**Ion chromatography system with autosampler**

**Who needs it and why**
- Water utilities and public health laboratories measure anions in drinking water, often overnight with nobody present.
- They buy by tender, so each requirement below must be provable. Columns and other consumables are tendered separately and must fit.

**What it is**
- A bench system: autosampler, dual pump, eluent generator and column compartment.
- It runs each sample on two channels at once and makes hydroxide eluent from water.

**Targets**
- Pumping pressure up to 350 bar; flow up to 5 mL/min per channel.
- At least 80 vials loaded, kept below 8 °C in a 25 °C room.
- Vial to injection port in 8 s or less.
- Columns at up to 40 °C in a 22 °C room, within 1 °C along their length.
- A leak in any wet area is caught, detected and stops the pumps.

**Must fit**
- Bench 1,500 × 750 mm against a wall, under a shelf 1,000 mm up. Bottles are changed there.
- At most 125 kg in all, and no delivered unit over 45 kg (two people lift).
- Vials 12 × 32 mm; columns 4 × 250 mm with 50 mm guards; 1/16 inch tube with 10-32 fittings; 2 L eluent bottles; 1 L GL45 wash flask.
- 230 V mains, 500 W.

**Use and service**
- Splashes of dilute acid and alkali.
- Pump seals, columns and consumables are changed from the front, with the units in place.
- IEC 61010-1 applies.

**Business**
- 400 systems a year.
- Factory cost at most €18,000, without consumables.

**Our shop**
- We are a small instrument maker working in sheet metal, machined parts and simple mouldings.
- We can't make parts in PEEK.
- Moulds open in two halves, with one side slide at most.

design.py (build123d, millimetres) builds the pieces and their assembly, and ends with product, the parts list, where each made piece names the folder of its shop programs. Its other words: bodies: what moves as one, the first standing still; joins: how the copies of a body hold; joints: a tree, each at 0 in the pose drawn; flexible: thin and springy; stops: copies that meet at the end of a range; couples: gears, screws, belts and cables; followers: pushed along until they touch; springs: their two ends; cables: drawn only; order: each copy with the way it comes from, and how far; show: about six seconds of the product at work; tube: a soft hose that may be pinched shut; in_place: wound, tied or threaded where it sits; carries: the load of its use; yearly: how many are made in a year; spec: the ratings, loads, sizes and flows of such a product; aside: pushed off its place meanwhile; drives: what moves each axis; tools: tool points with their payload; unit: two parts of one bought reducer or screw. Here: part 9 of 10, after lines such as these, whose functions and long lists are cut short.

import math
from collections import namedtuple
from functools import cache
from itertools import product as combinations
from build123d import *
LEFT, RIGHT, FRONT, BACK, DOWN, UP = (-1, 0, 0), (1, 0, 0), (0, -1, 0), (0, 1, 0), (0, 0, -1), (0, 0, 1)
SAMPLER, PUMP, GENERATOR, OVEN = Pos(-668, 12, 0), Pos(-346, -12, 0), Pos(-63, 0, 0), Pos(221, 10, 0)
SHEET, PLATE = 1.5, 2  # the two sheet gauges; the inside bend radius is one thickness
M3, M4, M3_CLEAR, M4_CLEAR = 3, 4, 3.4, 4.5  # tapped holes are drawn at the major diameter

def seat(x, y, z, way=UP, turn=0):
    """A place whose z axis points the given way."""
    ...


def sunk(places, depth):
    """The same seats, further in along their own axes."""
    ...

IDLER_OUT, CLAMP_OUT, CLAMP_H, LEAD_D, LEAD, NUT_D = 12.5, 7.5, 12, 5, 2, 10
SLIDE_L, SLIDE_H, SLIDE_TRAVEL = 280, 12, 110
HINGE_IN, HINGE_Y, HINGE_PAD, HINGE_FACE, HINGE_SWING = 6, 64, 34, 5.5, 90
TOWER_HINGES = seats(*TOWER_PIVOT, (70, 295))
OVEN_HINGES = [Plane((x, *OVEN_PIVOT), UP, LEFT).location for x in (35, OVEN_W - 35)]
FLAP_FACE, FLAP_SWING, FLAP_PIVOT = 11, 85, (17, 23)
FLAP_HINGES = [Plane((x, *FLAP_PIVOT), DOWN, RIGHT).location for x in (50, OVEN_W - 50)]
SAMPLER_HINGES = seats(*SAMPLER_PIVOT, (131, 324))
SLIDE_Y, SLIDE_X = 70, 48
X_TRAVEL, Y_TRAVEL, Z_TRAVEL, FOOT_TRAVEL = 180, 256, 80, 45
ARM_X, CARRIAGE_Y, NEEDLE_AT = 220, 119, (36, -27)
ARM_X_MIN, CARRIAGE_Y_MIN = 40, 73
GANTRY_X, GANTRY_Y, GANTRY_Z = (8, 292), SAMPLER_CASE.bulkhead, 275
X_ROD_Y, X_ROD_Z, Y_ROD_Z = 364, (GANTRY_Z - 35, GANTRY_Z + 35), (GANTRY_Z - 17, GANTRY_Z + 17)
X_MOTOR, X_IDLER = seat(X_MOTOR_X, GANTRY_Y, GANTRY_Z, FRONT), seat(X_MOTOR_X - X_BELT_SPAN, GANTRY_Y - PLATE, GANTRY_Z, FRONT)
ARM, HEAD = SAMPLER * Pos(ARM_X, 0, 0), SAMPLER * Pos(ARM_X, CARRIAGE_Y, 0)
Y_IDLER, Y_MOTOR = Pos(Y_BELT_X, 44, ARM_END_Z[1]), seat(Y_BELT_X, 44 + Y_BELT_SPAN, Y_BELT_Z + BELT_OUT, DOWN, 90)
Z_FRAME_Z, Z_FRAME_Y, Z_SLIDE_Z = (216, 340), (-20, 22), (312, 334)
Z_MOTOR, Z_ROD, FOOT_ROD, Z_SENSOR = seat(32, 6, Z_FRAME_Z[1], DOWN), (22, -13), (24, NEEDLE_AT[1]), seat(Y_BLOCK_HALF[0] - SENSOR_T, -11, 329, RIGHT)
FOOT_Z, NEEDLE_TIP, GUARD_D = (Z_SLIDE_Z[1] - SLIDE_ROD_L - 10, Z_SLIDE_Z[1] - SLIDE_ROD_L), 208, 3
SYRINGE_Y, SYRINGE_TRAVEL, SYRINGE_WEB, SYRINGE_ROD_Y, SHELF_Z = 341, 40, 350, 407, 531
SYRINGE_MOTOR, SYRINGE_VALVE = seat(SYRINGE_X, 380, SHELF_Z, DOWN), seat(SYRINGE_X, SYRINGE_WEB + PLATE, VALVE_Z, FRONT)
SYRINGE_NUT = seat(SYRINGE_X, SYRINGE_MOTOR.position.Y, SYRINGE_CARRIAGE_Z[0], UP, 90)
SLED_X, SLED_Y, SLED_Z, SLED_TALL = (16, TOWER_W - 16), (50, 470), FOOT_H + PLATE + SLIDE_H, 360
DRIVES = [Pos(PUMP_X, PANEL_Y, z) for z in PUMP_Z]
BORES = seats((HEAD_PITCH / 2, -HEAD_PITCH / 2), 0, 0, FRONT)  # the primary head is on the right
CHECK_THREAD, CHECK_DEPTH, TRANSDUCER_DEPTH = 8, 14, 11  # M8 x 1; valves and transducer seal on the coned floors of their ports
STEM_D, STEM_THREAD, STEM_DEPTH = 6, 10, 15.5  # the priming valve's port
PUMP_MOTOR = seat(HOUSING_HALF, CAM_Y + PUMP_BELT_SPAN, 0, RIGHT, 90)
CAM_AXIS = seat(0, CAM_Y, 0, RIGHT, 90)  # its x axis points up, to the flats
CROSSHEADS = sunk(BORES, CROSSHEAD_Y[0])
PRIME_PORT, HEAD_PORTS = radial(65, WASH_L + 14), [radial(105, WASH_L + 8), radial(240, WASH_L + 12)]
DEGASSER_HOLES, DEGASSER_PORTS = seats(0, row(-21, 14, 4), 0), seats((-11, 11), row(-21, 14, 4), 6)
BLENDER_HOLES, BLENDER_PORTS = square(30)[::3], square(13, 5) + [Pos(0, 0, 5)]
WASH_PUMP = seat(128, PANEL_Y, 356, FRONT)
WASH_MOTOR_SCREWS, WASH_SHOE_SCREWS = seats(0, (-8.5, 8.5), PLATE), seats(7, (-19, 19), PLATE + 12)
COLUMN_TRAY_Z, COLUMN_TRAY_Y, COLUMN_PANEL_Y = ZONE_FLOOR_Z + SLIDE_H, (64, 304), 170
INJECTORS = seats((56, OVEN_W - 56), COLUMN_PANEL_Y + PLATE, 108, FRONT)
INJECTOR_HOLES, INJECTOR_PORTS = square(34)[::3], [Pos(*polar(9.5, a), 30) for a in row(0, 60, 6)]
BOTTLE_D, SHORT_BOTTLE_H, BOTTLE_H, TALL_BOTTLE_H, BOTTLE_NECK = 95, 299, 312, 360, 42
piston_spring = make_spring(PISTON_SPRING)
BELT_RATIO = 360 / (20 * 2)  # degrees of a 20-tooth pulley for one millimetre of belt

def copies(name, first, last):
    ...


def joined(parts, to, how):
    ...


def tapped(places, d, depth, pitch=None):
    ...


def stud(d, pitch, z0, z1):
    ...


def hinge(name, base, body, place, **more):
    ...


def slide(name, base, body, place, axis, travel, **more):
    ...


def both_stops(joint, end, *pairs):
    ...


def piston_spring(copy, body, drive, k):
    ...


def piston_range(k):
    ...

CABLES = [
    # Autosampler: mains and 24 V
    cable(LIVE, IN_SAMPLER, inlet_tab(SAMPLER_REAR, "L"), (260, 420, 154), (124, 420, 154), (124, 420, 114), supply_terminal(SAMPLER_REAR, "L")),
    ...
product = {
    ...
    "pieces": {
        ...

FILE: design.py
        "Feed cap": {"bought": "screw cap 50 mm with tube ports", "finish": "#8d9094 plastic", "grams": 14, "threads": tapped([seat(0, 0, 4 - 28, DOWN)], BOTTLE_NECK, 28 - 4, 4)},
        "Cam bearing inner": {"bought": "BEARING 6901"},
        "Cam bearing outer": {"bought": "BEARING 6901"},
        "Roller": {"bought": "BEARING 624"},
        "Roller pin": {"bought": "ISO2338 4x14"},
        "Piston": {"bought": "sapphire piston 1/8 inch in a magnetic stainless holder", "finish": "stainless steel", "grams": 7},
        "Piston magnet": {"bought": "pot magnet 8 x 5, 12 N, with a hardened face", "finish": "nickel", "grams": 2},
        "Crosshead bush": {"bought": "POM-lined wrapped bush 16 x 18 x 10 with grease pockets, ISO 3547", "finish": "bronze", "grams": 3.6},
        "Piston seal": {"bought": "spring-loaded UHMW polyethylene piston seal 1/8 inch", "finish": "#e8d9a0 plastic", "grams": 0.2},
        "Seal washer": {"bought": "large stainless washer 5.3 x 15 x 1.2, ISO 7093", "finish": "stainless steel", "grams": 1.5},
        "Support ring": {"bought": "sapphire support ring 1/8 inch", "finish": "clear", "grams": 0.3},
        "Inlet check valve": {"bought": "ruby-ball inlet check valve in PEEK housing M8 x 1, with tube nut", "finish": "black plastic", "grams": 5, "threads": stud(CHECK_THREAD, 1, 1, 2 - CHECK_DEPTH)},
        "Outlet check valve": {"bought": "ruby-ball outlet check valve in PEEK housing M8 x 1, with tube nut", "finish": "black plastic", "grams": 5, "threads": stud(CHECK_THREAD, 1, 1, 2 - CHECK_DEPTH)},
        "Pressure transducer": {"bought": "pressure transducer 40 MPa, 5 V, M8 x 1, PEEK lined", "finish": "stainless steel", "grams": 25, "threads": stud(CHECK_THREAD, 1, 0.6, 2 - TRANSDUCER_DEPTH)},
        "Vacuum degasser": {"bought": "four-channel membrane vacuum degasser with its pump, 24 V 6 W", "finish": "#a9906c plastic", "grams": 520, "threads": tapped(DEGASSER_HOLES, M3, 6)},
        "Proportioning valve": {"bought": "four-way solenoid proportioning valve, four coils of 24 V 2.4 W", "finish": "#c9b48c plastic", "grams": 190, "threads": tapped(BLENDER_HOLES, M3, 6)},
        "Mixer": {"bought": "static gradient mixer, PEEK", "finish": "black plastic", "grams": 14},
        "Mixer clip": {"bought": "spring clip 14 mm", "finish": "black plastic", "grams": 2, "flexible": True},
        "Column clip": {"bought": "spring clip 9.5 mm", "finish": "black plastic", "grams": 2, "flexible": True},
        "Wash motor": {"bought": "gear motor 25 mm, 24 V, 30 rpm, 0.2 N m", "finish": "steel", "grams": 85, "threads": tapped(sunk(WASH_MOTOR_SCREWS, PLATE), M3, 6)},
        "Wash motor shaft": {"bought": "gear motor 25 mm, 24 V, 30 rpm, 0.2 N m", "finish": "steel", "grams": 5},
        "Wash pin": {"bought": "ISO2338 3x14"},
        "Wash roller": {"bought": "polymer sleeve bearing 3 x 6 x 5", "finish": "#d8c878 plastic", "grams": 0.2},
        "Electrode": {"bought": "stainless 316 electrode pin 1.96 x 12", "finish": "stainless steel", "grams": 0.3},
        "Seal wash bottle": {"bought": "square polypropylene bottle 60 mL with cap", "finish": "#e6e4d8 plastic", "grams": 16},
        "Cartridge": {"bought": "potassium hydroxide eluent generator cartridge, 35 MPa, 0.5 A", "finish": "#e4e6e2 plastic", "grams": 1600},
        "Trap column": {"bought": "continuously regenerated trap column, 24 V", "finish": "#33363a plastic", "grams": 60},
        "Gas stripper": {"bought": "high-pressure membrane degasser", "finish": "#d5d5d0 plastic", "grams": 180},
        "Back-pressure coil": {"bought": "PEEK capillary back-pressure coil on spool", "finish": "#d8c020 plastic", "grams": 8},
        "Injection valve": {"bought": "six-port PEEK injection valve with two-position geared actuator, 24 V 1 N m", "finish": "#3a3a3c plastic", "grams": 560, "threads": tapped(INJECTOR_HOLES, M3, 6)},
        "Injection valve rotor": {"bought": "six-port PEEK injection valve with two-position geared actuator, 24 V 1 N m", "finish": "stainless steel", "grams": 60},
        "Column": {"bought": "ion exchange column 4 x 250, PEEK", "finish": "#c9b48c plastic", "grams": 32},
        "Guard column": {"bought": "guard column 4 x 50, PEEK", "finish": "#c9b48c plastic", "grams": 12},
        "Heat exchanger": {"bought": "capillary eluent heat exchanger", "finish": "aluminium", "grams": 14},
        "Suppressor": {"bought": "electrolytic membrane suppressor 4 mm, 0.3 A", "finish": "#d9dad6 plastic", "grams": 300},
        "Button screw M3x6": {"bought": "ISO7380 M3x6", "finish": "stainless steel"},
        "Button screw M3x5": {"bought": "ISO7380 M3x5", "finish": "stainless steel"},
        "Button screw M3x8": {"bought": "ISO7380 M3x8", "finish": "stainless steel"},
        "Cap screw M3x16": {"bought": "ISO4762 M3x16", "finish": "stainless steel"},
        "Cap screw M3x25": {"bought": "ISO4762 M3x25", "finish": "stainless steel"},
        "Button screw M3x30": {"bought": "ISO7380 M3x30", "finish": "stainless steel"},
        "Button screw M3x12": {"bought": "ISO7380 M3x12", "finish": "stainless steel"},
        "Button screw M3x20": {"bought": "ISO7380 M3x20", "finish": "stainless steel"},
        "Tapping screw 2.9x9.5": {"bought": "TAPPING 2.9x9.5", "finish": "zinc steel"},
        "Set screw M4x5": {"bought": "ISO4026 M4x5", "finish": "stainless steel"},
        "Button screw M3x10": {"bought": "ISO7380 M3x10", "finish": "stainless steel"},
        "Button screw M4x8": {"bought": "ISO7380 M4x8", "finish": "stainless steel"},
        "Set screw M3x4": {"bought": "ISO4026 M3x4", "finish": "stainless steel"},
        "Set screw M4x20": {"bought": "ISO4026 M4x20", "finish": "stainless steel"},
        "Cap screw M4x50": {"bought": "ISO4762 M4x50", "finish": "stainless steel"},
        "Set screw M3x8": {"bought": "ISO4026 M3x8", "finish": "stainless steel"},
        "Button screw M3x16": {"bought": "ISO7380 M3x16", "finish": "stainless steel"},
        "Button screw M3x25": {"bought": "ISO7380 M3x25", "finish": "stainless steel"},
        "Cap screw M4x16": {"bought": "ISO4762 M4x16", "finish": "stainless steel"},
        "Cap screw M2.5x6": {"bought": "ISO4762 M2.5x6", "finish": "stainless steel"},
        "Cap screw M3x12": {"bought": "ISO4762 M3x12", "finish": "stainless steel"},
        "Button screw M4x10": {"bought": "ISO7380 M4x10", "finish": "stainless steel"},
    },
    "bodies": {
        "frame": [],
        "column tray": [
            "Slide runner-1", "Slide runner-2", "Column tray-1", *copies("Clinch nut", 19, 32), *copies("Button screw M3x6", 23, 40), "Column pan-1", "Column panel-1",
            "Injection valve-1", "Injection valve-2", *copies("Column clip", 1, 6), "Heat exchanger-1", "Heat exchanger-2", *copies("Button screw M3x12", 1, 4),
            "Leak sensor-1", "Column-1", "Column-2", "Guard column-1", "Guard column-2",
            "Air duct-1", *copies("Clinch nut", 33, 36), *copies("Button screw M3x6", 41, 44), "Probe post-1", "Thermistor-1", "Button screw M3x6-19",
        ],
        "injection rotor 1": ["Injection valve rotor-1"],
        "injection rotor 2": ["Injection valve rotor-2"],
        "upper door": [
            "Upper door liner-1", "Top door panel-1", "Middle door panel-1", *copies("Tapping screw 2.9x9.5", 1, 18), "Door pad-1", "Badge-1", "Compartment overlay-1",
            "Status key mat-1", "Status board-1", "Hinge arm-1", "Hinge arm-2",
        ],
        "lower door": [
            "Lower door-1", "Lower door liner-1", *copies("Tapping screw 2.9x9.5", 19, 26), "Compartment overlay-2", "Status key mat-2", "Status board-2", "Flap arm-1",
            "Flap arm-2", "Lower door pad-1",
        ],
        "generator sled": [
            "Slide runner-3", "Slide runner-4", "Sled-1", *copies("Clinch nut", 95, 105), *copies("Standoff", 19, 22), "Generator board-1",
            *copies("Button screw M3x6", 115, 133), "Drip tray-1", "Drip pan-1", "Generator panel-1", *copies("Generator edging", 1, 5), "Cartridge holder-1",
            "Trap column-1", "Trap column-2", "Gas stripper-1", "Gas stripper-2", "Back-pressure coil-1", "Back-pressure coil-2", "Leak sensor-2", "Cartridge-1",
            "Cartridge-2",
            *copies("Clinch nut", 106, 113), *copies("Button screw M3x8", 9, 16),
        ],
        "generator door": [
            "Tower door-1", "Badge-2", "Medallion-1", "Tower overlay-1", "Status key mat-3", "Status board-3", "Hinge arm-3", "Hinge arm-4",
            *copies("Tapping screw 2.9x9.5", 27, 30),
        ],
        "pump sled": [
            "Slide runner-5", "Slide runner-6", "Sled-2", *copies("Clinch nut", 148, 164), *copies("Standoff", 23, 32), "Two-axis drive board-2",
            *copies("Button screw M3x6", 172, 214), "Pump board-1", "Drip tray-2", "Drip pan-2", "Pump panel-1", *copies("Pump edging", 1, 5), "Sled pull-1",
            *copies("Button screw M3x8", 21, 26), "Pump housing-1", "Pump housing-2", *copies("Cam bearing outer", 1, 4), "Bearing plate-1", "Bearing plate-2",
            "Motor plate-1", "Motor plate-2", *copies("Button screw M3x10", 1, 16), "Home sensor-1", "Home sensor-2", "Button screw M3x12-9", "Button screw M3x12-10",
            "Pump motor stator-1", "Pump motor stator-2", *copies("Button screw M4x8", 1, 8), "Pump belt-1", "Pump belt-2", *copies("Set screw M4x20", 1, 4),
            *copies("Piston spring", 1, 4), *copies("Seal washer", 1, 4), *copies("Wash housing", 1, 4), *copies("Piston seal", 1, 8), *copies("Support ring", 1, 4),
            *copies("Wash O-ring", 1, 4), *copies("Hose barb", 1, 8), "Primary head-1", "Primary head-2", "Outlet check valve-1", "Outlet check valve-2",
            "Inlet check valve-1", "Inlet check valve-2", "Secondary head-1", "Secondary head-2", *copies("Tube fitting", 5, 8), "Pressure transducer-1",
            "Pressure transducer-2", *copies("Cap screw M4x50", 1, 8), "Vacuum degasser-1", "Vacuum degasser-2", "Proportioning valve-1", "Proportioning valve-2",
            "Mixer clip-1", "Mixer clip-2", "Mixer-1", "Mixer-2", "Wash pump plate-1", "Wash motor-1", "Wash tube-1", "Wash shoe-1", "Button screw M3x16-1",
            "Button screw M3x16-2", "Wash bottle rack-1", "Seal wash bottle-1", "Leak sensor-3", *copies("Crosshead bush", 1, 2), *copies("Crosshead bush", 5, 6), *copies("Spring sleeve", 1, 4),
            *copies("Port plug", 1, 6), "Column clip-7", "Column clip-8", "Luer socket-1", "Luer socket-2",
            *copies("Crosshead bush", 3, 4), *copies("Crosshead bush", 7, 8), *copies("Weep bush", 1, 4),
        ],
        "camshaft 1": ["Primary cam-1", "Secondary cam-1", "Camshaft-1", *copies("Set screw M4x5", 1, 3), "Cam bearing inner-1", "Cam bearing inner-2", "Pump pulley-1"],
        "pump rotor 1": ["Pump motor rotor-1", "Pump pinion-1", "Set screw M3x4-1"],
        "piston 1a": ["Crosshead-1", "Roller-1", "Roller pin-1", "Piston-1", "Piston magnet-1"],
        "piston 1b": ["Crosshead-2", "Roller-2", "Roller pin-2", "Piston-2", "Piston magnet-2"],
        "priming knob 1": ["Priming knob-1", "Stem O-ring-1", "Luer barb-1"],
        "camshaft 2": ["Primary cam-2", "Secondary cam-2", "Camshaft-2", *copies("Set screw M4x5", 4, 6), "Cam bearing inner-3", "Cam bearing inner-4", "Pump pulley-2"],
        "pump rotor 2": ["Pump motor rotor-2", "Pump pinion-2", "Set screw M3x4-2"],
        "piston 2a": ["Crosshead-3", "Roller-3", "Roller pin-3", "Piston-3", "Piston magnet-3"],
        "piston 2b": ["Crosshead-4", "Roller-4", "Roller pin-4", "Piston-4", "Piston magnet-4"],
        "priming knob 2": ["Priming knob-2", "Stem O-ring-2", "Luer barb-2"],
        "wash rotor": ["Wash motor shaft-1", "Wash rotor-1", *copies("Wash roller", 1, 4), *copies("Wash pin", 1, 4), "Set screw M3x8-1"],
        "pump door": [
            "Tower door-2", "Badge-3", "Medallion-2", "Tower overlay-2", "Status key mat-4", "Status board-4", "Hinge arm-5", "Hinge arm-6",
            *copies("Tapping screw 2.9x9.5", 31, 34),
        ],
        "x rotor": ["Arm motor rotor-1", "Arm pulley-1", "Set screw M3x4-3"],
        "x idler": ["Idler-1"],
        "arm": [
            "X carriage-1", *copies("Bushing", 1, 4), "Belt clamp-1", "Button screw M3x20-9", "Button screw M3x20-10", "Home sensor-4", "Button screw M3x10-21",
            "Y rod-1", "Y rod-2", *copies("Cap screw M4x16", 1, 4), "Bumper-1", "Bumper-2", "Arm end-1", "Idler sleeve-2", "Button screw M3x25-2", "Y motor bracket-1",
            "Arm motor stator-2", *copies("Button screw M3x6", 275, 278), "Button screw M3x8-44", "Button screw M3x8-45", "Y belt-1",
            "X chain bracket-1", "X chain end-2", "Chain trough-1", "Y chain end-1", *copies("Clinch nut", 226, 229),
            *copies("Button screw M3x5", 5, 8), *copies("Button screw M3x6", 295, 298),
        ],
        "needle head": [
            "Y carriage-1", *copies("Bushing", 5, 8), "Belt clamp-2", "Button screw M3x20-11", "Button screw M3x20-12", "Home flag-1",
            *copies("Button screw M3x8", 36, 43), "Z frame-1", "Clinch nut-209", "Home sensor-5", "Slide rod-1", "Z motor stator-1", *copies("Cap screw M2.5x6", 1, 4),
            "Y chain bracket-1", "Y chain end-2", *copies("Clinch nut", 230, 231), *copies("Button screw M3x5", 9, 10), *copies("Button screw M3x6", 299, 300),
        ],
        "needle slide": ["Z slide-1", "Z motor nut-1", "Button screw M3x10-22", "Button screw M3x10-23", "Needle-1"],
        "z rotor": ["Z motor rotor-1"],
        "stripper foot": ["Stripper foot-1", "Needle guard-1", "Slide rod-2", "Cap screw M3x12-1", "Foot spring-1", "Washer M3-1", "Button screw M3x6-274"],
        "y idler": ["Idler-2"],
        "y rotor": ["Arm motor rotor-2", "Arm pulley-2", "Set screw M3x4-4"],
        "plunger": [
            "Syringe carriage-1", "Syringe motor nut-1", "Button screw M3x10-24", "Button screw M3x10-25", "Home flag-2", "Button screw M3x8-47", "Syringe plunger-1",
        ],
        "syringe rotor": ["Syringe motor rotor-1"],
        "syringe valve rotor": ["Syringe valve rotor-1"],
        "sampler door": ["Sampler door-1", "Window pane-1", "Flap arm-3", "Flap arm-4", *copies("Tapping screw 2.9x9.5", 42, 47), "Interlock tongue-1"],
    },
    # Glue is adhesive tape under feet, badges, foam, overlays, display and keypad, silicone under the fixed pans, and retaining compound or epoxy in round seats.
    # Thread lock holds every set screw, fan nut and screw on the needle arm; only that of the guide screws is listed
    "joins": [
        *joined(copies("Clinch nut", 1, 10), "Compartment base-1", "press"), *joined(copies("Rubber foot", 1, 4), "Compartment base-1", "glue"),
        ["Drain elbow-1", "Compartment base-1", "snap"], *joined(copies("Standoff", 1, 10), "Compartment base-1", "press"), ["Zone pad-1", "Compartment base-1", "glue"],
        *joined(copies("Clinch nut", 11, 14), "Zone floor-1", "press"), ["Drain pipe-1", "Drain elbow-1", "press"], ["Floor pad-1", "Zone floor-1", "glue"],
        ["Wall pad-1", "Left zone wall-1", "glue"], ["Wall pad-2", "Right zone wall-1", "glue"], ["Sill pad-1", "Zone floor-1", "glue"],
        *joined(copies("Clinch nut", 15, 18), "Compartment bulkhead-1", "press"), *joined(copies("Zone edging", 1, 4), "Compartment bulkhead-1", "snap"),
        ["Long grommet-1", "Compartment bulkhead-1", "snap"], ["Lower rear pad-1", "Compartment bulkhead-1", "glue"],
        ["Upper rear pad-1", "Compartment bulkhead-1", "glue"], *joined(copies("Clinch nut", 19, 21), "Column tray-1", "press"),
        ["Column pan-1", "Column panel-1", "glue"], *joined(copies("Clinch nut", 22, 32), "Column panel-1", "press"), ["Column-1", "Column clip-1", "clamp"],
        ["Column-1", "Column clip-3", "clamp"], ["Column-2", "Column clip-2", "clamp"], ["Column-2", "Column clip-4", "clamp"],
        ["Guard column-1", "Column clip-5", "clamp"], ["Guard column-2", "Column clip-6", "clamp"], *joined(copies("Clinch nut", 37, 48), "Zone shelf-1", "press"),
        ["Baffle-1", "Zone shelf-1", "glue"], ["Strip seal-1", "Baffle-1", "glue"], *joined(["Clinch nut-53", "Clinch nut-54"], "Detector box-1", "press"),
        *joined(["Grommet-1", "Grommet-2"], "Detector box-1", "snap"), *joined(copies("Standoff", 11, 14), "Detector box-1", "press"),
        ["Cell heater-1", "Cell block-1", "glue"], *joined(["Electrode-1", "Electrode-2"], "Cell body-1", "glue"), ["Cell thermistor-1", "Cell body-1", "glue"],
        ["Cell cover-1", "Detector box-1", "glue"], *joined(["Clinch nut-55", "Clinch nut-56"], "Detector box-2", "press"),
        *joined(["Grommet-3", "Grommet-4"], "Detector box-2", "snap"), *joined(copies("Standoff", 15, 18), "Detector box-2", "press"),
        ["Cell heater-2", "Cell block-2", "glue"], *joined(["Electrode-3", "Electrode-4"], "Cell body-2", "glue"), ["Cell thermistor-2", "Cell body-2", "glue"],
        ["Cell cover-2", "Detector box-2", "glue"], ["Shelf pad-1", "Zone shelf-1", "glue"], ["Door pad-1", "Upper door liner-1", "glue"],
        ["Badge-1", "Top door panel-1", "glue"], ["Compartment overlay-1", "Top door panel-1", "glue"], ["Status key mat-1", "Compartment overlay-1", "glue"],
        ["Status board-1", "Status key mat-1", "glue"], *joined(copies("Clinch nut", 57, 64), "Zone ceiling-1", "press"), ["Zone pad-2", "Zone ceiling-1", "glue"],
        ["Compartment overlay-2", "Lower door-1", "glue"], ["Status key mat-2", "Compartment overlay-2", "glue"], ["Status board-2", "Status key mat-2", "glue"],
        ["Lower door pad-1", "Lower door liner-1", "glue"], *joined(copies("Clinch nut", 65, 74), "Compartment rear panel-1", "press"),
        ["Earth stud-1", "Compartment rear panel-1", "press"], ["Terminal cover-1", "Power supply-1", "clamp"], ["Terminal cover-2", "Power supply-2", "clamp"],
        ["Inlet boot-1", "Mains inlet-1", "press"], *joined(copies("Clinch nut", 75, 80), "Compartment top-1", "press"), ["Head seal-1", "Compartment top-1", "glue"],
        ["Zone pad-3", "Compartment side-1", "glue"], ["Jamb-1", "Compartment side-1", "glue"], ["Zone pad-4", "Compartment side-2", "glue"],
        ["Jamb-2", "Compartment side-2", "glue"], *joined(copies("Clinch nut", 81, 90), "Tower base-1", "press"),
        *joined(copies("Rubber foot", 5, 8), "Tower base-1", "glue"), ["Drain elbow-3", "Tower base-1", "snap"],
        *joined(copies("Clinch nut", 91, 94), "Right bay wall-1", "press"), *joined(["Clinch nut-95", "Clinch nut-96"], "Sled-1", "press"),
        *joined(copies("Standoff", 19, 22), "Sled-1", "press"), ["Drip pan-1", "Generator panel-1", "glue"],
        *joined(copies("Clinch nut", 97, 105), "Generator panel-1", "press"), *joined(copies("Generator edging", 1, 5), "Generator panel-1", "snap"),
        *joined(["Cartridge-1", "Cartridge-2"], "Cartridge holder-1", "rests"), *joined(copies("Clinch nut", 114, 117), "Bay ceiling-1", "press"),
        ["Badge-2", "Tower door-1", "glue"], ["Medallion-1", "Tower door-1", "glue"], ["Tower overlay-1", "Tower door-1", "glue"],
        ["Status key mat-3", "Tower overlay-1", "glue"], ["Status board-3", "Status key mat-3", "glue"],
        *joined(copies("Clinch nut", 118, 127), "Tower rear panel-1", "press"), ["Earth stud-2", "Tower rear panel-1", "press"],
        ["Terminal cover-3", "Power supply-3", "clamp"], ["Inlet boot-2", "Mains inlet-2", "press"], *joined(copies("Clinch nut", 128, 133), "Tower top-1", "press"),
        *joined(copies("Clinch nut", 134, 143), "Tower base-2", "press"), *joined(copies("Rubber foot", 9, 12), "Tower base-2", "glue"),
        ["Drain elbow-4", "Tower base-2", "snap"], *joined(copies("Clinch nut", 144, 147), "Right bay wall-2", "press"),
        *joined(["Clinch nut-148", "Clinch nut-149"], "Sled-2", "press"), *joined(copies("Standoff", 23, 32), "Sled-2", "press"), ["Drip pan-2", "Pump panel-1", "glue"],
        *joined(copies("Clinch nut", 150, 162), "Pump panel-1", "press"), *joined(copies("Pump edging", 1, 5), "Pump panel-1", "snap"),
        *joined(["Crosshead bush-1", "Crosshead bush-2", "Crosshead bush-3", "Crosshead bush-4"], "Pump housing-1", "press"), *joined(["Cam bearing inner-1", "Cam bearing inner-2"], "Camshaft-1", "press"),
        ["Roller pin-1", "Crosshead-1", "press"], ["Piston magnet-1", "Crosshead-1", "glue"], ["Roller pin-2", "Crosshead-2", "press"],
        ["Piston magnet-2", "Crosshead-2", "glue"], *joined(["Set screw M4x20-1", "Set screw M4x20-2"], "Pump housing-1", "glue"),
        *joined(["Spring sleeve-1", "Spring sleeve-2"], "Pump housing-1", "press"), ["Piston-1", "Piston magnet-1", "magnet"], ["Piston-2", "Piston magnet-2", "magnet"],
        ["Luer barb-1", "Priming knob-1", "press"], *joined(["Crosshead bush-5", "Crosshead bush-6", "Crosshead bush-7", "Crosshead bush-8"], "Pump housing-2", "press"),
        *joined(["Cam bearing inner-3", "Cam bearing inner-4"], "Camshaft-2", "press"), ["Roller pin-3", "Crosshead-3", "press"],
        ["Piston magnet-3", "Crosshead-3", "glue"], ["Roller pin-4", "Crosshead-4", "press"], ["Piston magnet-4", "Crosshead-4", "glue"],
        *joined(["Set screw M4x20-3", "Set screw M4x20-4"], "Pump housing-2", "glue"), *joined(["Spring sleeve-3", "Spring sleeve-4"], "Pump housing-2", "press"),
        ["Piston-3", "Piston magnet-3", "magnet"], ["Piston-4", "Piston magnet-4", "magnet"], ["Luer barb-2", "Priming knob-2", "press"],
        *joined(copies("Port plug", 1, 3), "Vacuum degasser-1", "press"), *joined(copies("Port plug", 4, 6), "Vacuum degasser-2", "press"),
        ["Mixer-1", "Mixer clip-1", "clamp"], ["Mixer-2", "Mixer clip-2", "clamp"], ["Luer socket-1", "Column clip-7", "clamp"],
        ["Luer socket-2", "Column clip-8", "clamp"], *joined(["Clinch nut-163", "Clinch nut-164"], "Wash pump plate-1", "press"),
        *joined(copies("Wash pin", 1, 4), "Wash rotor-1", "press"), ["Seal wash bottle-1", "Wash bottle rack-1", "rests"],
        *joined(copies("Clinch nut", 165, 168), "Bay ceiling-2", "press"), ["Badge-3", "Tower door-2", "glue"], ["Medallion-2", "Tower door-2", "glue"],
        ["Tower overlay-2", "Tower door-2", "glue"], ["Status key mat-4", "Tower overlay-2", "glue"], ["Status board-4", "Status key mat-4", "glue"],
        *joined(copies("Clinch nut", 169, 178), "Tower rear panel-2", "press"), ["Earth stud-3", "Tower rear panel-2", "press"],
        ["Terminal cover-4", "Power supply-4", "clamp"], ["Inlet boot-3", "Mains inlet-3", "press"], *joined(copies("Clinch nut", 179, 184), "Tower top-2", "press"),
        *joined(copies("Clinch nut", 185, 192), "Sampler deck-1", "press"), *joined(["Flat edging-1", "Flat edging-2"], "Sampler deck-1", "snap"),
        ["Deck drip pan-1", "Sampler deck-1", "glue"], ["Door bumper-1", "Sampler deck-1", "glue"], ["Collar pad-1", "Deck drip pan-1", "glue"],
        ["Bed pad-1", "Collar pad-1", "glue"], ["Bed pad-2", "Bed pad-1", "glue"], ["Tray bed-1", "Bed pad-2", "glue"],
        *joined(["Clinch nut-193", "Clinch nut-194"], "Tray bed-1", "press"), *joined(["Tray pin-1", "Tray pin-2"], "Tray bed-1", "press"),
        ["Clinch nut-195", "Port stand-1", "press"], ["Vial tray-1", "Tray bed-1", "rests"], *joined(["Tray pad-1", "Tray jacket-1", "Tray jacket-2"], "Vial tray-1", "glue"),
        *joined(copies("Vial", 1, 6), "Vial tray-1", "rests"), *joined(copies("Clinch nut", 196, 207), "Sampler bulkhead-1", "press"),
        *joined(["Flat edging-3", "Flat edging-4"], "Sampler bulkhead-1", "snap"), *joined(["Tall edging-1", "Tall edging-2"], "Sampler bulkhead-1", "snap"),
        *joined(copies("Standoff", 33, 42), "Sampler bulkhead-1", "press"), ["Clinch nut-208", "Gantry frame-1", "press"],
        *joined(copies("Bushing", 1, 4), "X carriage-1", "press"), ["Bumper-1", "Y rod-1", "press"], *joined(copies("Bushing", 5, 8), "Y carriage-1", "press"),
        ["Clinch nut-209", "Z frame-1", "press"], ["Needle guard-1", "Stripper foot-1", "glue"], ["Bumper-2", "Y rod-1", "press"], ["Bumper-3", "X rod-1", "press"],
        *joined(copies("Clinch nut", 210, 219), "Sampler rear panel-1", "press"), ["Earth stud-4", "Sampler rear panel-1", "press"],
        ["Terminal cover-5", "Power supply-5", "clamp"], ["Inlet boot-4", "Mains inlet-4", "press"], *joined(copies("Clinch nut", 220, 223), "Plinth-1", "press"),
        *joined(copies("Tall foot", 1, 4), "Plinth-1", "glue"), *joined(copies("Clinch nut", 232, 237), "Sampler top-1", "press"),
        *joined(["Grommet-5", "Grommet-6"], "Sampler top-1", "snap"), *joined(copies("Clinch nut", 238, 244), "Syringe frame-1", "press"),
        *joined(["Clinch nut-245", "Clinch nut-246"], "Syringe shelf-1", "press"), ["Keypad panel-1", "Hood-1", "glue"],
        *joined(copies("Short standoff", 1, 5), "Keypad panel-1", "press"), ["Sampler badge-1", "Keypad panel-1", "glue"], ["Display-1", "Keypad panel-1", "glue"],
        ["Bottle well-1", "Sampler top-1", "rests"], ["Window pane-1", "Sampler door-1", "glue"], ["Wash flask-1", "Bottle well-1", "rests"],
        ["Caddy foot-1", "Caddy base-1", "glue"], ["Caddy foot-1", "Tower top-2", "rests"], ["Caddy foot-2", "Caddy base-1", "glue"],
        ["Caddy foot-2", "Tower top-2", "rests"], ["Caddy foot-3", "Caddy base-1", "glue"], ["Caddy foot-3", "Tower top-2", "rests"],
        ["Caddy foot-4", "Caddy base-1", "glue"], ["Caddy foot-4", "Tower top-2", "rests"], ["Caddy rail-1", "Caddy post-1", "glue"],
        ["Caddy rail-1", "Caddy post-2", "glue"], ["Caddy rail-2", "Caddy post-3", "glue"], ["Caddy rail-2", "Caddy post-4", "glue"],
        ["Caddy liner-1", "Caddy base-1", "rests"], ["Caddy badge-1", "Caddy liner-1", "weld"],
        ["Clinch nut-247", "Sensor hanger-1", "press"], ["Sensor hanger-1", "Caddy liner-1", "rests"], ["Eluent bottle-1", "Caddy liner-1", "rests"],
        *joined(["Short bottle-1", "Short bottle-2"], "Caddy liner-1", "rests"), ["Tall bottle-1", "Caddy liner-1", "rests"],
        *joined(["End filter-1", "End filter-2"], "Tall bottle-1", "rests"),
        ["Drain elbow-2", "Zone floor-1", "snap"], ["Condensate pan-1", "Floor pad-1", "glue"], ["Condensate pan-2", "Zone shelf-1", "glue"],
        ["Probe post-1", "Column panel-1", "press"], ["Probe post-2", "Fan-4", "press"], *joined(copies("Clinch nut", 33, 36), "Column tray-1", "press"),
        *joined(copies("Clinch nut", 49, 52), "Zone shelf-1", "press"), *joined(copies("Clinch nut", 106, 113), "Generator panel-1", "press"),
        *joined(copies("Clinch nut", 224, 225), "Sampler deck-1", "press"), *joined(copies("Clinch nut", 226, 227), "X chain bracket-1", "press"),
        *joined(copies("Clinch nut", 228, 229), "Chain trough-1", "press"), *joined(copies("Clinch nut", 230, 231), "Y chain bracket-1", "press"),
        ["Syringe pan-1", "Sampler top-1", "glue"], ["Lead collar-1", "Sampler top-1", "snap"],
    ],
    # The detents inside the slides keep sleds and tray shut, and are not drawn
    "joints": [
        slide("needle x", "frame", "arm", ARM * Pos(0, X_ROD_Y, GANTRY_Z), RIGHT, [ARM_X_MIN - ARM_X, ARM_X_MIN + X_TRAVEL - ARM_X]),
        slide("needle y", "arm", "needle head", HEAD * Pos(0, 0, GANTRY_Z), BACK, [CARRIAGE_Y_MIN - CARRIAGE_Y, CARRIAGE_Y_MIN + Y_TRAVEL - CARRIAGE_Y]),

        slide("needle z", "needle head", "needle slide", HEAD * Pos(*Z_ROD, Z_SLIDE_Z[0]), UP, [-Z_TRAVEL, 0]),
        slide("foot", "needle slide", "stripper foot", HEAD * Pos(*FOOT_ROD, Z_SLIDE_Z[0]), UP, [0, FOOT_TRAVEL]),
        hinge("x motor", "frame", "x rotor", SAMPLER * X_MOTOR), hinge("x idler", "frame", "x idler", SAMPLER * X_IDLER),
        hinge("y motor", "arm", "y rotor", ARM * Y_MOTOR), hinge("y idler", "arm", "y idler", ARM * Y_IDLER),
        hinge("z motor", "needle head", "z rotor", HEAD * Z_MOTOR),
        slide("syringe", "frame", "plunger", SAMPLER * SYRINGE_NUT, UP, [-SYRINGE_TRAVEL, 0]),
        hinge("syringe motor", "frame", "syringe rotor", SAMPLER * SYRINGE_MOTOR),
        hinge("syringe valve", "frame", "syringe valve rotor", SAMPLER * SYRINGE_VALVE, range=[0, 270]),
        hinge("sampler door", "frame", "sampler door", SAMPLER * SAMPLER_HINGES[0], range=[0, FLAP_SWING], holds_by=["Flap leaf-3", "Flap arm-3"]),
        hinge("pump door", "frame", "pump door", PUMP * TOWER_HINGES[0], range=[0, HINGE_SWING], holds_by=["Hinge leaf-5", "Hinge arm-5"]),
        slide("pump sled", "frame", "pump sled", PUMP * Pos(SLIDE_X, SLIDE_Y, SLED_Z), FRONT, [0, SLIDE_TRAVEL], after={"pump door": HINGE_SWING}),
        *[hinge(f"pump {n}", "pump sled", f"camshaft {n}", PUMP * drive * CAM_AXIS) for n, drive in enumerate(DRIVES, 1)],
        *[hinge(f"pump motor {n}", "pump sled", f"pump rotor {n}", PUMP * drive * PUMP_MOTOR) for n, drive in enumerate(DRIVES, 1)],
        *[slide(f"piston {n}{side}", "pump sled", f"piston {n}{side}", PUMP * drive * head, FRONT, piston_range(k))
          for n, drive in enumerate(DRIVES, 1) for k, (side, head) in enumerate(zip("ab", CROSSHEADS))],
        *[hinge(f"priming valve {n}", "pump sled", f"priming knob {n}", PUMP * drive * BORES[1] * PRIME_PORT, type="screw", pitch=1, range=[0, 360 * STEM_THREAD], comes_out=True,
                after={"pump door": HINGE_SWING})
          for n, drive in enumerate(DRIVES, 1)],
        hinge("seal wash", "pump sled", "wash rotor", PUMP * WASH_PUMP),
        hinge("generator door", "frame", "generator door", GENERATOR * TOWER_HINGES[0], range=[0, HINGE_SWING], holds_by=["Hinge leaf-3", "Hinge arm-3"]),
        slide("generator sled", "frame", "generator sled", GENERATOR * Pos(SLIDE_X, SLIDE_Y, SLED_Z), FRONT, [0, SLIDE_TRAVEL], after={"generator door": HINGE_SWING}),
        hinge("upper door", "frame", "upper door", OVEN * OVEN_HINGES[0], range=[0, HINGE_SWING], holds_by=["Hinge leaf-1", "Hinge arm-1"]),
        hinge("lower door", "frame", "lower door", OVEN * FLAP_HINGES[0], range=[0, FLAP_SWING], holds_by=["Flap leaf-1", "Flap arm-1"]),
        slide("column tray", "frame", "column tray", OVEN * Pos(SLIDE_X, SLIDE_Y, COLUMN_TRAY_Z), FRONT, [0, SLIDE_TRAVEL], after={"lower door": FLAP_SWING}),
        *[hinge(f"injection valve {n}", "column tray", f"injection rotor {n}", OVEN * valve, range=[0, 60]) for n, valve in enumerate(INJECTORS, 1)],
    ],
    "stops": [
        {"joint": "foot", "at": 0, "between": ["Washer M3-1", "Z slide-1"]}, {"joint": "foot", "at": FOOT_TRAVEL, "between": ["Needle guard-1", "Z slide-1"]},
        *both_stops("sampler door", FLAP_SWING, ["Flap leaf-3", "Flap arm-3"], ["Flap leaf-4", "Flap arm-4"]),
        *both_stops("pump door", HINGE_SWING, ["Hinge leaf-5", "Hinge arm-5"], ["Hinge leaf-6", "Hinge arm-6"]),
        *both_stops("pump sled", SLIDE_TRAVEL, ["Slide channel-5", "Slide runner-5"]),
        *both_stops("generator door", HINGE_SWING, ["Hinge leaf-3", "Hinge arm-3"], ["Hinge leaf-4", "Hinge arm-4"]),
        *both_stops("generator sled", SLIDE_TRAVEL, ["Slide channel-3", "Slide runner-3"]),
        *both_stops("upper door", HINGE_SWING, ["Hinge leaf-1", "Hinge arm-1"], ["Hinge leaf-2", "Hinge arm-2"]),
        *both_stops("lower door", FLAP_SWING, ["Flap leaf-1", "Flap arm-1"], ["Flap leaf-2", "Flap arm-2"]),
        *both_stops("column tray", SLIDE_TRAVEL, ["Slide channel-1", "Slide runner-1"]),
    ],
    "couples": [
        {"follows": "x motor", "drive": "needle x", "ratio": -BELT_RATIO, "between": ["Arm pulley-1", "Belt clamp-1"], "belt": "X belt-1"},
        {"follows": "x idler", "drive": "x motor", "between": ["Idler-1", "Arm pulley-1"], "belt": "X belt-1"},
        {"follows": "y motor", "drive": "needle y", "ratio": -BELT_RATIO, "between": ["Arm pulley-2", "Belt clamp-2"], "belt": "Y belt-1"},
        {"follows": "y idler", "drive": "y motor", "between": ["Idler-2", "Arm pulley-2"], "belt": "Y belt-1"},
        {"follows": "z motor", "drive": "needle z", "ratio": 360 / LEAD, "between": ["Z motor rotor-1", "Z motor nut-1"], "unit": True},
        {"follows": "syringe motor", "drive": "syringe", "ratio": 360 / LEAD, "between": ["Syringe motor rotor-1", "Syringe motor nut-1"], "unit": True},
        {"follows": "pump motor 1", "drive": "pump 1", "between": ["Pump pinion-1", "Pump pulley-1"], "belt": "Pump belt-1"},
        {"follows": "pump motor 2", "drive": "pump 2", "between": ["Pump pinion-2", "Pump pulley-2"], "belt": "Pump belt-2"},
    ],
    "followers": [
        {"joint": "foot", "between": ["Stripper foot-1", "Flush port-1", "Injection port-1", "Vial-1"], "toward": -1},
        {"joint": "piston 1a", "between": ["Roller-1", "Primary cam-1"], "toward": -1}, {"joint": "piston 1b", "between": ["Roller-2", "Secondary cam-1"], "toward": -1},
        {"joint": "piston 2a", "between": ["Roller-3", "Primary cam-2"], "toward": -1}, {"joint": "piston 2b", "between": ["Roller-4", "Secondary cam-2"], "toward": -1},
    ],
    "springs": [
        {"copy": "Foot spring-1", "from": ["needle slide", (HEAD * Pos(*FOOT_ROD, Z_SLIDE_Z[0])).position], "to": ["stripper foot", (HEAD * Pos(*FOOT_ROD, FOOT_Z[1])).position]},
        *[piston_spring(f"Piston spring-{2 * n + k + 1}", f"piston {n + 1}{'ab'[k]}", drive, k) for n, drive in enumerate(DRIVES) for k in (0, 1)],
    ],
    "drives": [
        {"joint": "needle x", "by": ["Arm motor stator-1", "Arm motor rotor-1"], "rated": 25, "peak": 42, "speed": 150},
        {"joint": "needle y", "by": ["Arm motor stator-2", "Arm motor rotor-2"], "rated": 25, "peak": 42, "speed": 150},
        {"joint": "needle z", "by": ["Z motor stator-1", "Z motor rotor-1"], "rated": 40, "peak": 60, "speed": 40},
        {"joint": "syringe", "by": ["Syringe motor stator-1", "Syringe motor rotor-1"], "rated": 100, "peak": 250, "speed": 20},
        {"joint": "syringe valve", "by": ["Syringe valve-1", "Syringe valve rotor-1"], "rated": 0.2, "peak": 0.3, "speed": 360},
        {"joint": "pump 1", "by": ["Pump motor stator-1", "Pump motor rotor-1"], "rated": 2, "peak": 3.4, "speed": 1740},
        {"joint": "pump 2", "by": ["Pump motor stator-2", "Pump motor rotor-2"], "rated": 2, "peak": 3.4, "speed": 1740},
        {"joint": "seal wash", "by": ["Wash motor-1", "Wash motor shaft-1"], "rated": 0.15, "peak": 0.2, "speed": 180},
        {"joint": "injection valve 1", "by": ["Injection valve-1", "Injection valve rotor-1"], "rated": 0.8, "peak": 1, "speed": 300},
        {"joint": "injection valve 2", "by": ["Injection valve-2", "Injection valve rotor-2"], "rated": 0.8, "peak": 1, "speed": 300},
    ],
    "tools": [{"on": "Needle-1", "at": (HEAD * Pos(*NEEDLE_AT, NEEDLE_TIP)).position, "payload_kg": 0.01}],
    # Rails. Each module has its own fused inlet with a two-pole switch (90 to 264 V) and a supply of 24 V, 8.3 A; the compartment has two.
    # Each board takes 24 V through a 10 A fuse (FEED) and makes its own 5 V, 1 A, for logic, sensors and the bus (DATA).
    # Plugs, by use: 24 V in JST VH; coolers Micro-Fit 3.0; loads, motors and USB JST XH with 2, 4 and 5 ways; sensors, bus and valves JST PH with 3, 4 and 5 ways.
    # Sampler:     drive board, 1.5 A a phase: X, Y, Z, syringe and syringe valve motors (MOTOR_LEAD, FLEX_LEAD); its inputs: four home sensors and the syringe valve's index (SIGNAL).
    #              Its whole 24 V feed runs through both contacts of the door interlock (FEED, 10 A).
    #              Sampler board: cooler 3 A through its cut-out (RED_WIRE, BLACK_WIRE), two fans (TWIN), standby key (TWIN), tray thermistor and leak sensor (SIGNAL), USB and key board (DATA).
    # Pump:        drive board: two pump motors (MOTOR_LEAD) and their index sensors (SIGNAL).
    #              Pump board: fan, two degassers and the wash motor, 0.25 A each (TWIN); four coils of 0.1 A in each proportioning valve (COIL_LEAD); two transducers, two leak sensors, USB and status strip.
    # Generator:   generator board: fan, two cartridges and two traps, current measured on shunts (TWIN); leak sensor, USB and status strip.
    # Compartment: drive board: two injection valves (MOTOR_LEAD) and their position sensors (SIGNAL).
    #              Compartment board: two thermoelectric modules of 3 A with their cut-outs, five fans, two suppressors, two thermistors, leak sensor, USB, two status strips and two detector boards.
    #              Each detector board, from the 5 V bus: the electrodes and the thermistor of its cell (COAX), and the heater, 0.25 A, with its own thermistor (FLEX_LEAD).
    # Stopping:    the open sampler door breaks the supply of the sampler's motors, which home again once it is shut; the standby key disables the drivers;
    #              over-pressure or a leak stops the pumps, and with them the electrolysis currents.
    #              No axis has a brake: the lead screws hold by their friction and the motors' detent. The inlet's switch cuts everything.
    "cables": CABLES,
    "order": [
        {"group": "compartment", "steps": [
            {"put": ["Compartment base-1"]},
            {"put": copies("Clinch nut", 1, 3), "from": RIGHT, "travel": 10},
            {"put": copies("Clinch nut", 4, 6), "from": LEFT, "travel": 10},
            {"put": copies("Clinch nut", 7, 10), "from": DOWN, "travel": 10},
            {"put": copies("Rubber foot", 1, 4), "from": DOWN, "travel": 10},
            {"put": ["Drain elbow-1"], "from": DOWN, "travel": 20},
            {"put": copies("Standoff", 1, 6), "from": DOWN, "travel": 20},
            {"put": copies("Standoff", 7, 10), "from": DOWN, "travel": 20},
            {"put": ["Two-axis drive board-1"], "from": UP, "travel": 20},
            {"put": copies("Button screw M3x6", 1, 6), "from": UP, "travel": 20},
            {"put": ["Compartment board-1"], "from": UP, "travel": 20},
            {"put": copies("Button screw M3x6", 7, 10), "from": UP, "travel": 20},
            {"put": ["Zone pad-1"], "from": UP, "travel": 30},
            {"put": ["Left zone wall-1"], "from": UP, "travel": 30},
            {"put": ["Right zone wall-1"], "from": UP, "travel": 390},
            {"put": copies("Button screw M3x6", 11, 14), "from": UP, "travel": 20},
            {"put": ["Drain pipe-1"], "from": UP, "travel": 60},
            {"group": "zone floor", "steps": [
                {"put": ["Zone floor-1"]},
                {"put": ["Drain elbow-2"], "from": DOWN, "travel": 20},
                {"put": ["Clinch nut-11", "Clinch nut-12"], "from": RIGHT, "travel": 10},
                {"put": ["Clinch nut-13", "Clinch nut-14"], "from": LEFT, "travel": 10},
                {"put": ["Slide channel-1", "Slide runner-1"], "from": UP, "travel": 10},
                {"put": ["Slide channel-2", "Slide runner-2"], "from": UP, "travel": 20},
                {"put": copies("Button screw M3x5", 1, 4), "from": DOWN, "travel": 10},
            ]},
            {"put": ["@zone floor"], "from": UP, "travel": 380},
            {"put": ["Button screw M3x6-15", "Button screw M3x6-16"], "from": LEFT, "travel": 20},
            {"put": ["Button screw M3x6-17", "Button screw M3x6-18"], "from": RIGHT, "travel": 20},
            {"put": ["Floor pad-1"], "from": UP, "travel": 360},
            {"put": ["Condensate pan-1"], "from": UP, "travel": 360},
            {"put": ["Wall pad-1"], "from": RIGHT, "travel": 10},
            {"put": ["Wall pad-2"], "from": LEFT, "travel": 10},
            {"put": ["Sill pad-1"], "from": FRONT, "travel": 70},
            {"group": "compartment bulkhead", "steps": [
                {"put": ["Compartment bulkhead-1"]},
                {"put": ["Clinch nut-15", "Clinch nut-16"], "from": RIGHT, "travel": 10},
                {"put": ["Clinch nut-17", "Clinch nut-18"], "from": LEFT, "travel": 10},
                {"put": copies("Zone edging", 1, 4), "from": FRONT, "travel": 10},
                {"put": ["Long grommet-1"], "from": FRONT, "travel": 10},
                {"put": ["Lower rear pad-1", "Upper rear pad-1"], "from": FRONT, "travel": 20},
                {"put": ["Heat sink-1", "Heat sink-2"], "from": BACK, "travel": 30},
                {"put": copies("Button screw M3x8", 1, 4), "from": FRONT, "travel": 20},
                {"put": ["Peltier module-1", "Peltier module-2"], "from": FRONT, "travel": 10},
                {"put": ["Heat spacer-1", "Heat spacer-2"], "from": FRONT, "travel": 20},
                {"put": ["Heat sink-3", "Heat sink-4"], "from": FRONT, "travel": 10},
                {"put": copies("Cap screw M3x25", 1, 4), "from": FRONT, "travel": 50},
                {"put": ["Thermal cut-out-1", "Thermal cut-out-2"], "from": FRONT, "travel": 60},
                {"put": ["Button screw M3x6-21", "Button screw M3x6-22"], "from": FRONT, "travel": 20},
                {"put": ["Fan-1", "Fan-3"], "from": BACK, "travel": 10},
                {"put": ["Fan-2", "Fan-4"], "from": FRONT, "travel": 10},
                {"put": ["Button screw M3x30-1", "Button screw M3x30-2", "Button screw M3x30-4", "Button screw M3x30-5"], "from": BACK, "travel": 40},
                {"put": ["Button screw M3x30-3", "Button screw M3x30-6"], "from": FRONT, "travel": 40},
                {"put": copies("Button screw M3x30", 7, 8), "from": FRONT, "travel": 40},
            ]},
            {"put": ["@compartment bulkhead"], "from": UP, "travel": 390},
            {"group": "column tray 1", "steps": [
                {"put": ["Column tray-1"]},
                {"put": copies("Clinch nut", 33, 36), "from": DOWN, "travel": 10},
                {"put": copies("Clinch nut", 19, 21), "from": DOWN, "travel": 10},
            ]},
            {"put": ["@column tray 1"], "from": UP, "travel": 350},
            {"put": copies("Button screw M3x6", 23, 26), "from": UP, "travel": 20},
            {"put": ["Column pan-1"], "from": UP, "travel": 350},
            {"group": "column panel", "steps": [
                {"put": ["Column panel-1"]},
                {"put": ["Probe post-1"], "from": FRONT, "travel": 20},
                {"put": ["Thermistor-1"], "from": FRONT, "travel": 10},
                {"put": ["Button screw M3x6-19"], "from": FRONT, "travel": 20},
                {"put": copies("Clinch nut", 22, 32), "from": BACK, "travel": 10},
                {"put": ["Injection valve-1", "Injection valve rotor-1"], "from": BACK, "travel": 70},
                {"put": ["Injection valve-2", "Injection valve rotor-2"], "from": BACK, "travel": 130},
                {"put": copies("Button screw M3x6", 27, 30), "from": FRONT, "travel": 20},
                {"put": copies("Column clip", 1, 6), "from": FRONT, "travel": 40},
                {"put": copies("Button screw M3x6", 31, 36), "from": FRONT, "travel": 20},
                {"put": ["Heat exchanger-1", "Heat exchanger-2"], "from": FRONT, "travel": 40},
                {"put": copies("Button screw M3x12", 1, 4), "from": FRONT, "travel": 20},
                {"put": ["Leak sensor-1"], "from": FRONT, "travel": 40},
                {"put": ["Button screw M3x6-37"], "from": FRONT, "travel": 20},
                {"put": ["Column-1", "Column-2"], "from": FRONT, "travel": 40},
                {"put": ["Guard column-1", "Guard column-2"], "from": FRONT, "travel": 40},
            ]},
            {"put": ["@column panel"], "from": UP, "travel": 350},
            {"put": copies("Button screw M3x6", 38, 40), "from": UP, "travel": 20},
            {"put": ["Air duct-1"], "from": UP, "travel": 350},
            {"put": copies("Button screw M3x6", 41, 44), "from": UP, "travel": 20},
            {"put": ["Probe post-2"], "from": FRONT, "travel": 20},
            {"put": ["Thermistor-2"], "from": FRONT, "travel": 10},
            {"put": ["Button screw M3x6-20"], "from": FRONT, "travel": 20},
            {"group": "zone shelf", "steps": [
                {"put": ["Zone shelf-1"]},
                {"put": ["Clinch nut-37", "Clinch nut-38"], "from": RIGHT, "travel": 10},
                {"put": ["Clinch nut-39", "Clinch nut-40"], "from": LEFT, "travel": 10},
                {"put": copies("Clinch nut", 41, 48), "from": DOWN, "travel": 10},
                {"put": copies("Clinch nut", 49, 52), "from": DOWN, "travel": 10},
                {"put": ["Baffle-1"], "from": FRONT, "travel": 10},
                {"put": ["Strip seal-1"], "from": UP, "travel": 20},
                {"put": ["Shelf pan-1"], "from": UP, "travel": 30},
                {"put": ["Condensate pan-2"], "from": UP, "travel": 30},
                {"put": ["Suppressor-1", "Suppressor-2"], "from": UP, "travel": 10},
                {"put": copies("Thumb screw", 1, 4), "from": UP, "travel": 60},
                {"group": "detector 1", "steps": [
                    {"put": ["Detector box-1"]},
                    {"put": ["Clinch nut-53", "Clinch nut-54"], "from": BACK, "travel": 10},
                    {"put": ["Grommet-1", "Grommet-2"], "from": FRONT, "travel": 30},
                    {"put": copies("Standoff", 11, 14), "from": UP, "travel": 20},
                    {"put": ["Detector board-1"], "from": DOWN, "travel": 70},
                    {"put": copies("Button screw M3x6", 45, 48), "from": DOWN, "travel": 20},
                    {"put": ["Cell spacer-1", "Cell spacer-2"], "from": FRONT, "travel": 20},
                    {"group": "cell 1", "steps": [
                        {"put": ["Cell block-1"]},
                        {"put": ["Cell heater-1"], "from": UP, "travel": 40},
                        {"put": ["Cell body-1"], "from": FRONT, "travel": 20},
                        {"put": ["Button screw M3x20-1", "Button screw M3x20-2"], "from": FRONT, "travel": 30},
                        {"put": ["Electrode-1", "Electrode-2"], "from": UP, "travel": 30},
                        {"put": ["Tube fitting-1"], "from": LEFT, "travel": 30},
                        {"put": ["Tube fitting-2"], "from": RIGHT, "travel": 30},
                        {"put": ["Cell thermistor-1"], "from": FRONT, "travel": 20},
                        {"put": ["Heat exchanger-3"], "from": FRONT, "travel": 30},
                        {"put": ["Button screw M3x12-5", "Button screw M3x12-6"], "from": FRONT, "travel": 30},
                    ]},
                    {"put": ["@cell 1"], "from": FRONT, "travel": 30},
                    {"put": ["Button screw M3x20-3", "Button screw M3x20-4"], "from": FRONT, "travel": 40},
                    {"put": ["Cell cover-1"], "from": FRONT, "travel": 50},
                ]},
                {"put": ["@detector 1"], "from": UP, "travel": 50},
                {"group": "detector 2", "steps": [
                    {"put": ["Detector box-2"]},
                    {"put": ["Clinch nut-55", "Clinch nut-56"], "from": BACK, "travel": 10},
                    {"put": ["Grommet-3", "Grommet-4"], "from": FRONT, "travel": 30},
                    {"put": copies("Standoff", 15, 18), "from": UP, "travel": 20},
                    {"put": ["Detector board-2"], "from": DOWN, "travel": 70},
                    {"put": copies("Button screw M3x6", 49, 52), "from": DOWN, "travel": 20},
                    {"put": ["Cell spacer-3", "Cell spacer-4"], "from": FRONT, "travel": 20},
                    {"group": "cell 2", "steps": [
                        {"put": ["Cell block-2"]},
                        {"put": ["Cell heater-2"], "from": UP, "travel": 40},
                        {"put": ["Cell body-2"], "from": FRONT, "travel": 20},
                        {"put": ["Button screw M3x20-5", "Button screw M3x20-6"], "from": FRONT, "travel": 30},
                        {"put": ["Electrode-3", "Electrode-4"], "from": UP, "travel": 30},
                        {"put": ["Tube fitting-3"], "from": LEFT, "travel": 30},
                        {"put": ["Tube fitting-4"], "from": RIGHT, "travel": 30},
                        {"put": ["Cell thermistor-2"], "from": FRONT, "travel": 20},
                        {"put": ["Heat exchanger-4"], "from": FRONT, "travel": 30},
                        {"put": ["Button screw M3x12-7", "Button screw M3x12-8"], "from": FRONT, "travel": 30},
                    ]},
                    {"put": ["@cell 2"], "from": FRONT, "travel": 30},
                    {"put": ["Button screw M3x20-7", "Button screw M3x20-8"], "from": FRONT, "travel": 40},
                    {"put": ["Cell cover-2"], "from": FRONT, "travel": 50},
                ]},
                {"put": ["@detector 2"], "from": UP, "travel": 80},
                {"put": copies("Button screw M3x6", 53, 60), "from": UP, "travel": 20},
                {"put": ["Shelf pad-1"], "from": DOWN, "travel": 30},
            ]},
            {"put": ["@zone shelf"], "from": FRONT, "travel": 350},
            {"put": ["Button screw M3x6-61", "Button screw M3x6-62"], "from": LEFT, "travel": 20},
            {"put": ["Button screw M3x6-63", "Button screw M3x6-64"], "from": RIGHT, "travel": 20},
            {"group": "upper door", "steps": [
                {"put": ["Upper door liner-1"]},
                {"put": ["Top door panel-1"], "from": FRONT, "travel": 40},
                {"put": ["Middle door panel-1"], "from": FRONT, "travel": 30},
                {"put": copies("Tapping screw 2.9x9.5", 1, 14), "from": BACK, "travel": 20},
                {"put": ["Door pad-1"], "from": BACK, "travel": 40},
                {"put": ["Badge-1"], "from": [0, -0.978, 0.206], "travel": 30},
                {"group": "upper strip", "steps": [
                    {"put": ["Compartment overlay-1"]},
                    {"put": ["Status key mat-1"], "from": [0, 0.927, -0.375], "travel": 10},
                    {"put": ["Status board-1"], "from": [0, 0.927, -0.375], "travel": 10},
                ]},
                {"put": ["@upper strip"], "from": [0, -0.927, 0.375], "travel": 40},
                {"put": ["Hinge leaf-1", "Hinge arm-1"], "from": BACK, "travel": 30},
                {"put": ["Hinge leaf-2", "Hinge arm-2"], "from": BACK, "travel": 120},
                {"put": copies("Tapping screw 2.9x9.5", 15, 18), "from": BACK, "travel": 20},
                {"group": "zone ceiling 1", "steps": [
                    {"put": ["Zone ceiling-1"]},
                    {"put": ["Clinch nut-57", "Clinch nut-58"], "from": RIGHT, "travel": 10},
                    {"put": ["Clinch nut-59", "Clinch nut-60"], "from": LEFT, "travel": 10},
                    {"put": copies("Clinch nut", 61, 64), "from": DOWN, "travel": 10},
                ]},
                {"put": ["@zone ceiling 1"], "from": BACK, "travel": 70},
                {"put": copies("Button screw M3x8", 5, 8), "from": UP, "travel": 20},
                {"put": ["Zone pad-2"], "from": UP, "travel": 30},
            ]},
            {"put": ["@upper door"], "from": FRONT, "travel": 360},
            {"put": ["Button screw M3x6-65", "Button screw M3x6-66"], "from": LEFT, "travel": 20},
            {"put": ["Button screw M3x6-67", "Button screw M3x6-68"], "from": RIGHT, "travel": 20},
            {"group": "lower door", "steps": [
                {"put": ["Lower door-1"]},
                {"put": ["Lower door liner-1"], "from": BACK, "travel": 20},
                {"put": copies("Tapping screw 2.9x9.5", 19, 22), "from": BACK, "travel": 20},
                {"group": "lower strip", "steps": [
                    {"put": ["Compartment overlay-2"]},
                    {"put": ["Status key mat-2"], "from": BACK, "travel": 10},
                    {"put": ["Status board-2"], "from": BACK, "travel": 10},
                ]},
                {"put": ["@lower strip"], "from": FRONT, "travel": 20},
                {"put": ["Flap leaf-1", "Flap arm-1"], "from": BACK, "travel": 20},
                {"put": ["Flap leaf-2", "Flap arm-2"], "from": BACK, "travel": 60},
                {"put": copies("Tapping screw 2.9x9.5", 23, 26), "from": BACK, "travel": 20},
                {"put": ["Lower door pad-1"], "from": BACK, "travel": 80},
            ]},
            {"put": ["@lower door"], "from": FRONT, "travel": 90},
            {"put": copies("Button screw M3x6", 69, 72), "from": DOWN, "travel": 20},
            {"group": "compartment rear", "steps": [
                {"put": ["Compartment rear panel-1"]},
                {"put": ["Clinch nut-65", "Clinch nut-66"], "from": RIGHT, "travel": 10},
                {"put": ["Clinch nut-67", "Clinch nut-68"], "from": LEFT, "travel": 10},
                {"put": ["Clinch nut-69", "Clinch nut-70"], "from": UP, "travel": 10},
                {"put": copies("Clinch nut", 71, 74), "from": FRONT, "travel": 10},
                {"put": ["Earth stud-1"], "from": BACK, "travel": 20},
                {"put": ["Power supply-1", "Power supply-2"], "from": FRONT, "travel": 30},
                {"put": copies("Button screw M3x6", 73, 80), "from": BACK, "travel": 20},
                {"put": ["Terminal cover-1", "Terminal cover-2"], "path": [[0, 0, -12], [0, -40, 0]]},
                {"put": ["Fan-5"], "from": FRONT, "travel": 40},
                {"put": copies("Button screw M3x30", 9, 12), "from": BACK, "travel": 40},
                {"put": copies("Nut M3", 1, 4), "from": FRONT, "travel": 10},
                {"put": ["Toothed washer-1"], "from": FRONT, "travel": 40},
                {"put": ["Earth lug-1"], "from": FRONT, "travel": 40},
                {"put": ["Nut M5-1"], "from": FRONT, "travel": 10},
                {"put": ["Mains inlet-1"], "from": BACK, "travel": 40},
                {"put": ["Button screw M3x6-81", "Button screw M3x6-82"], "from": BACK, "travel": 20},
                {"put": ["Inlet boot-1"], "from": FRONT, "travel": 40},
                {"put": ["USB socket-1"], "from": BACK, "travel": 40},
                {"put": ["Button screw M3x6-83", "Button screw M3x6-84"], "from": BACK, "travel": 20},
            ]},
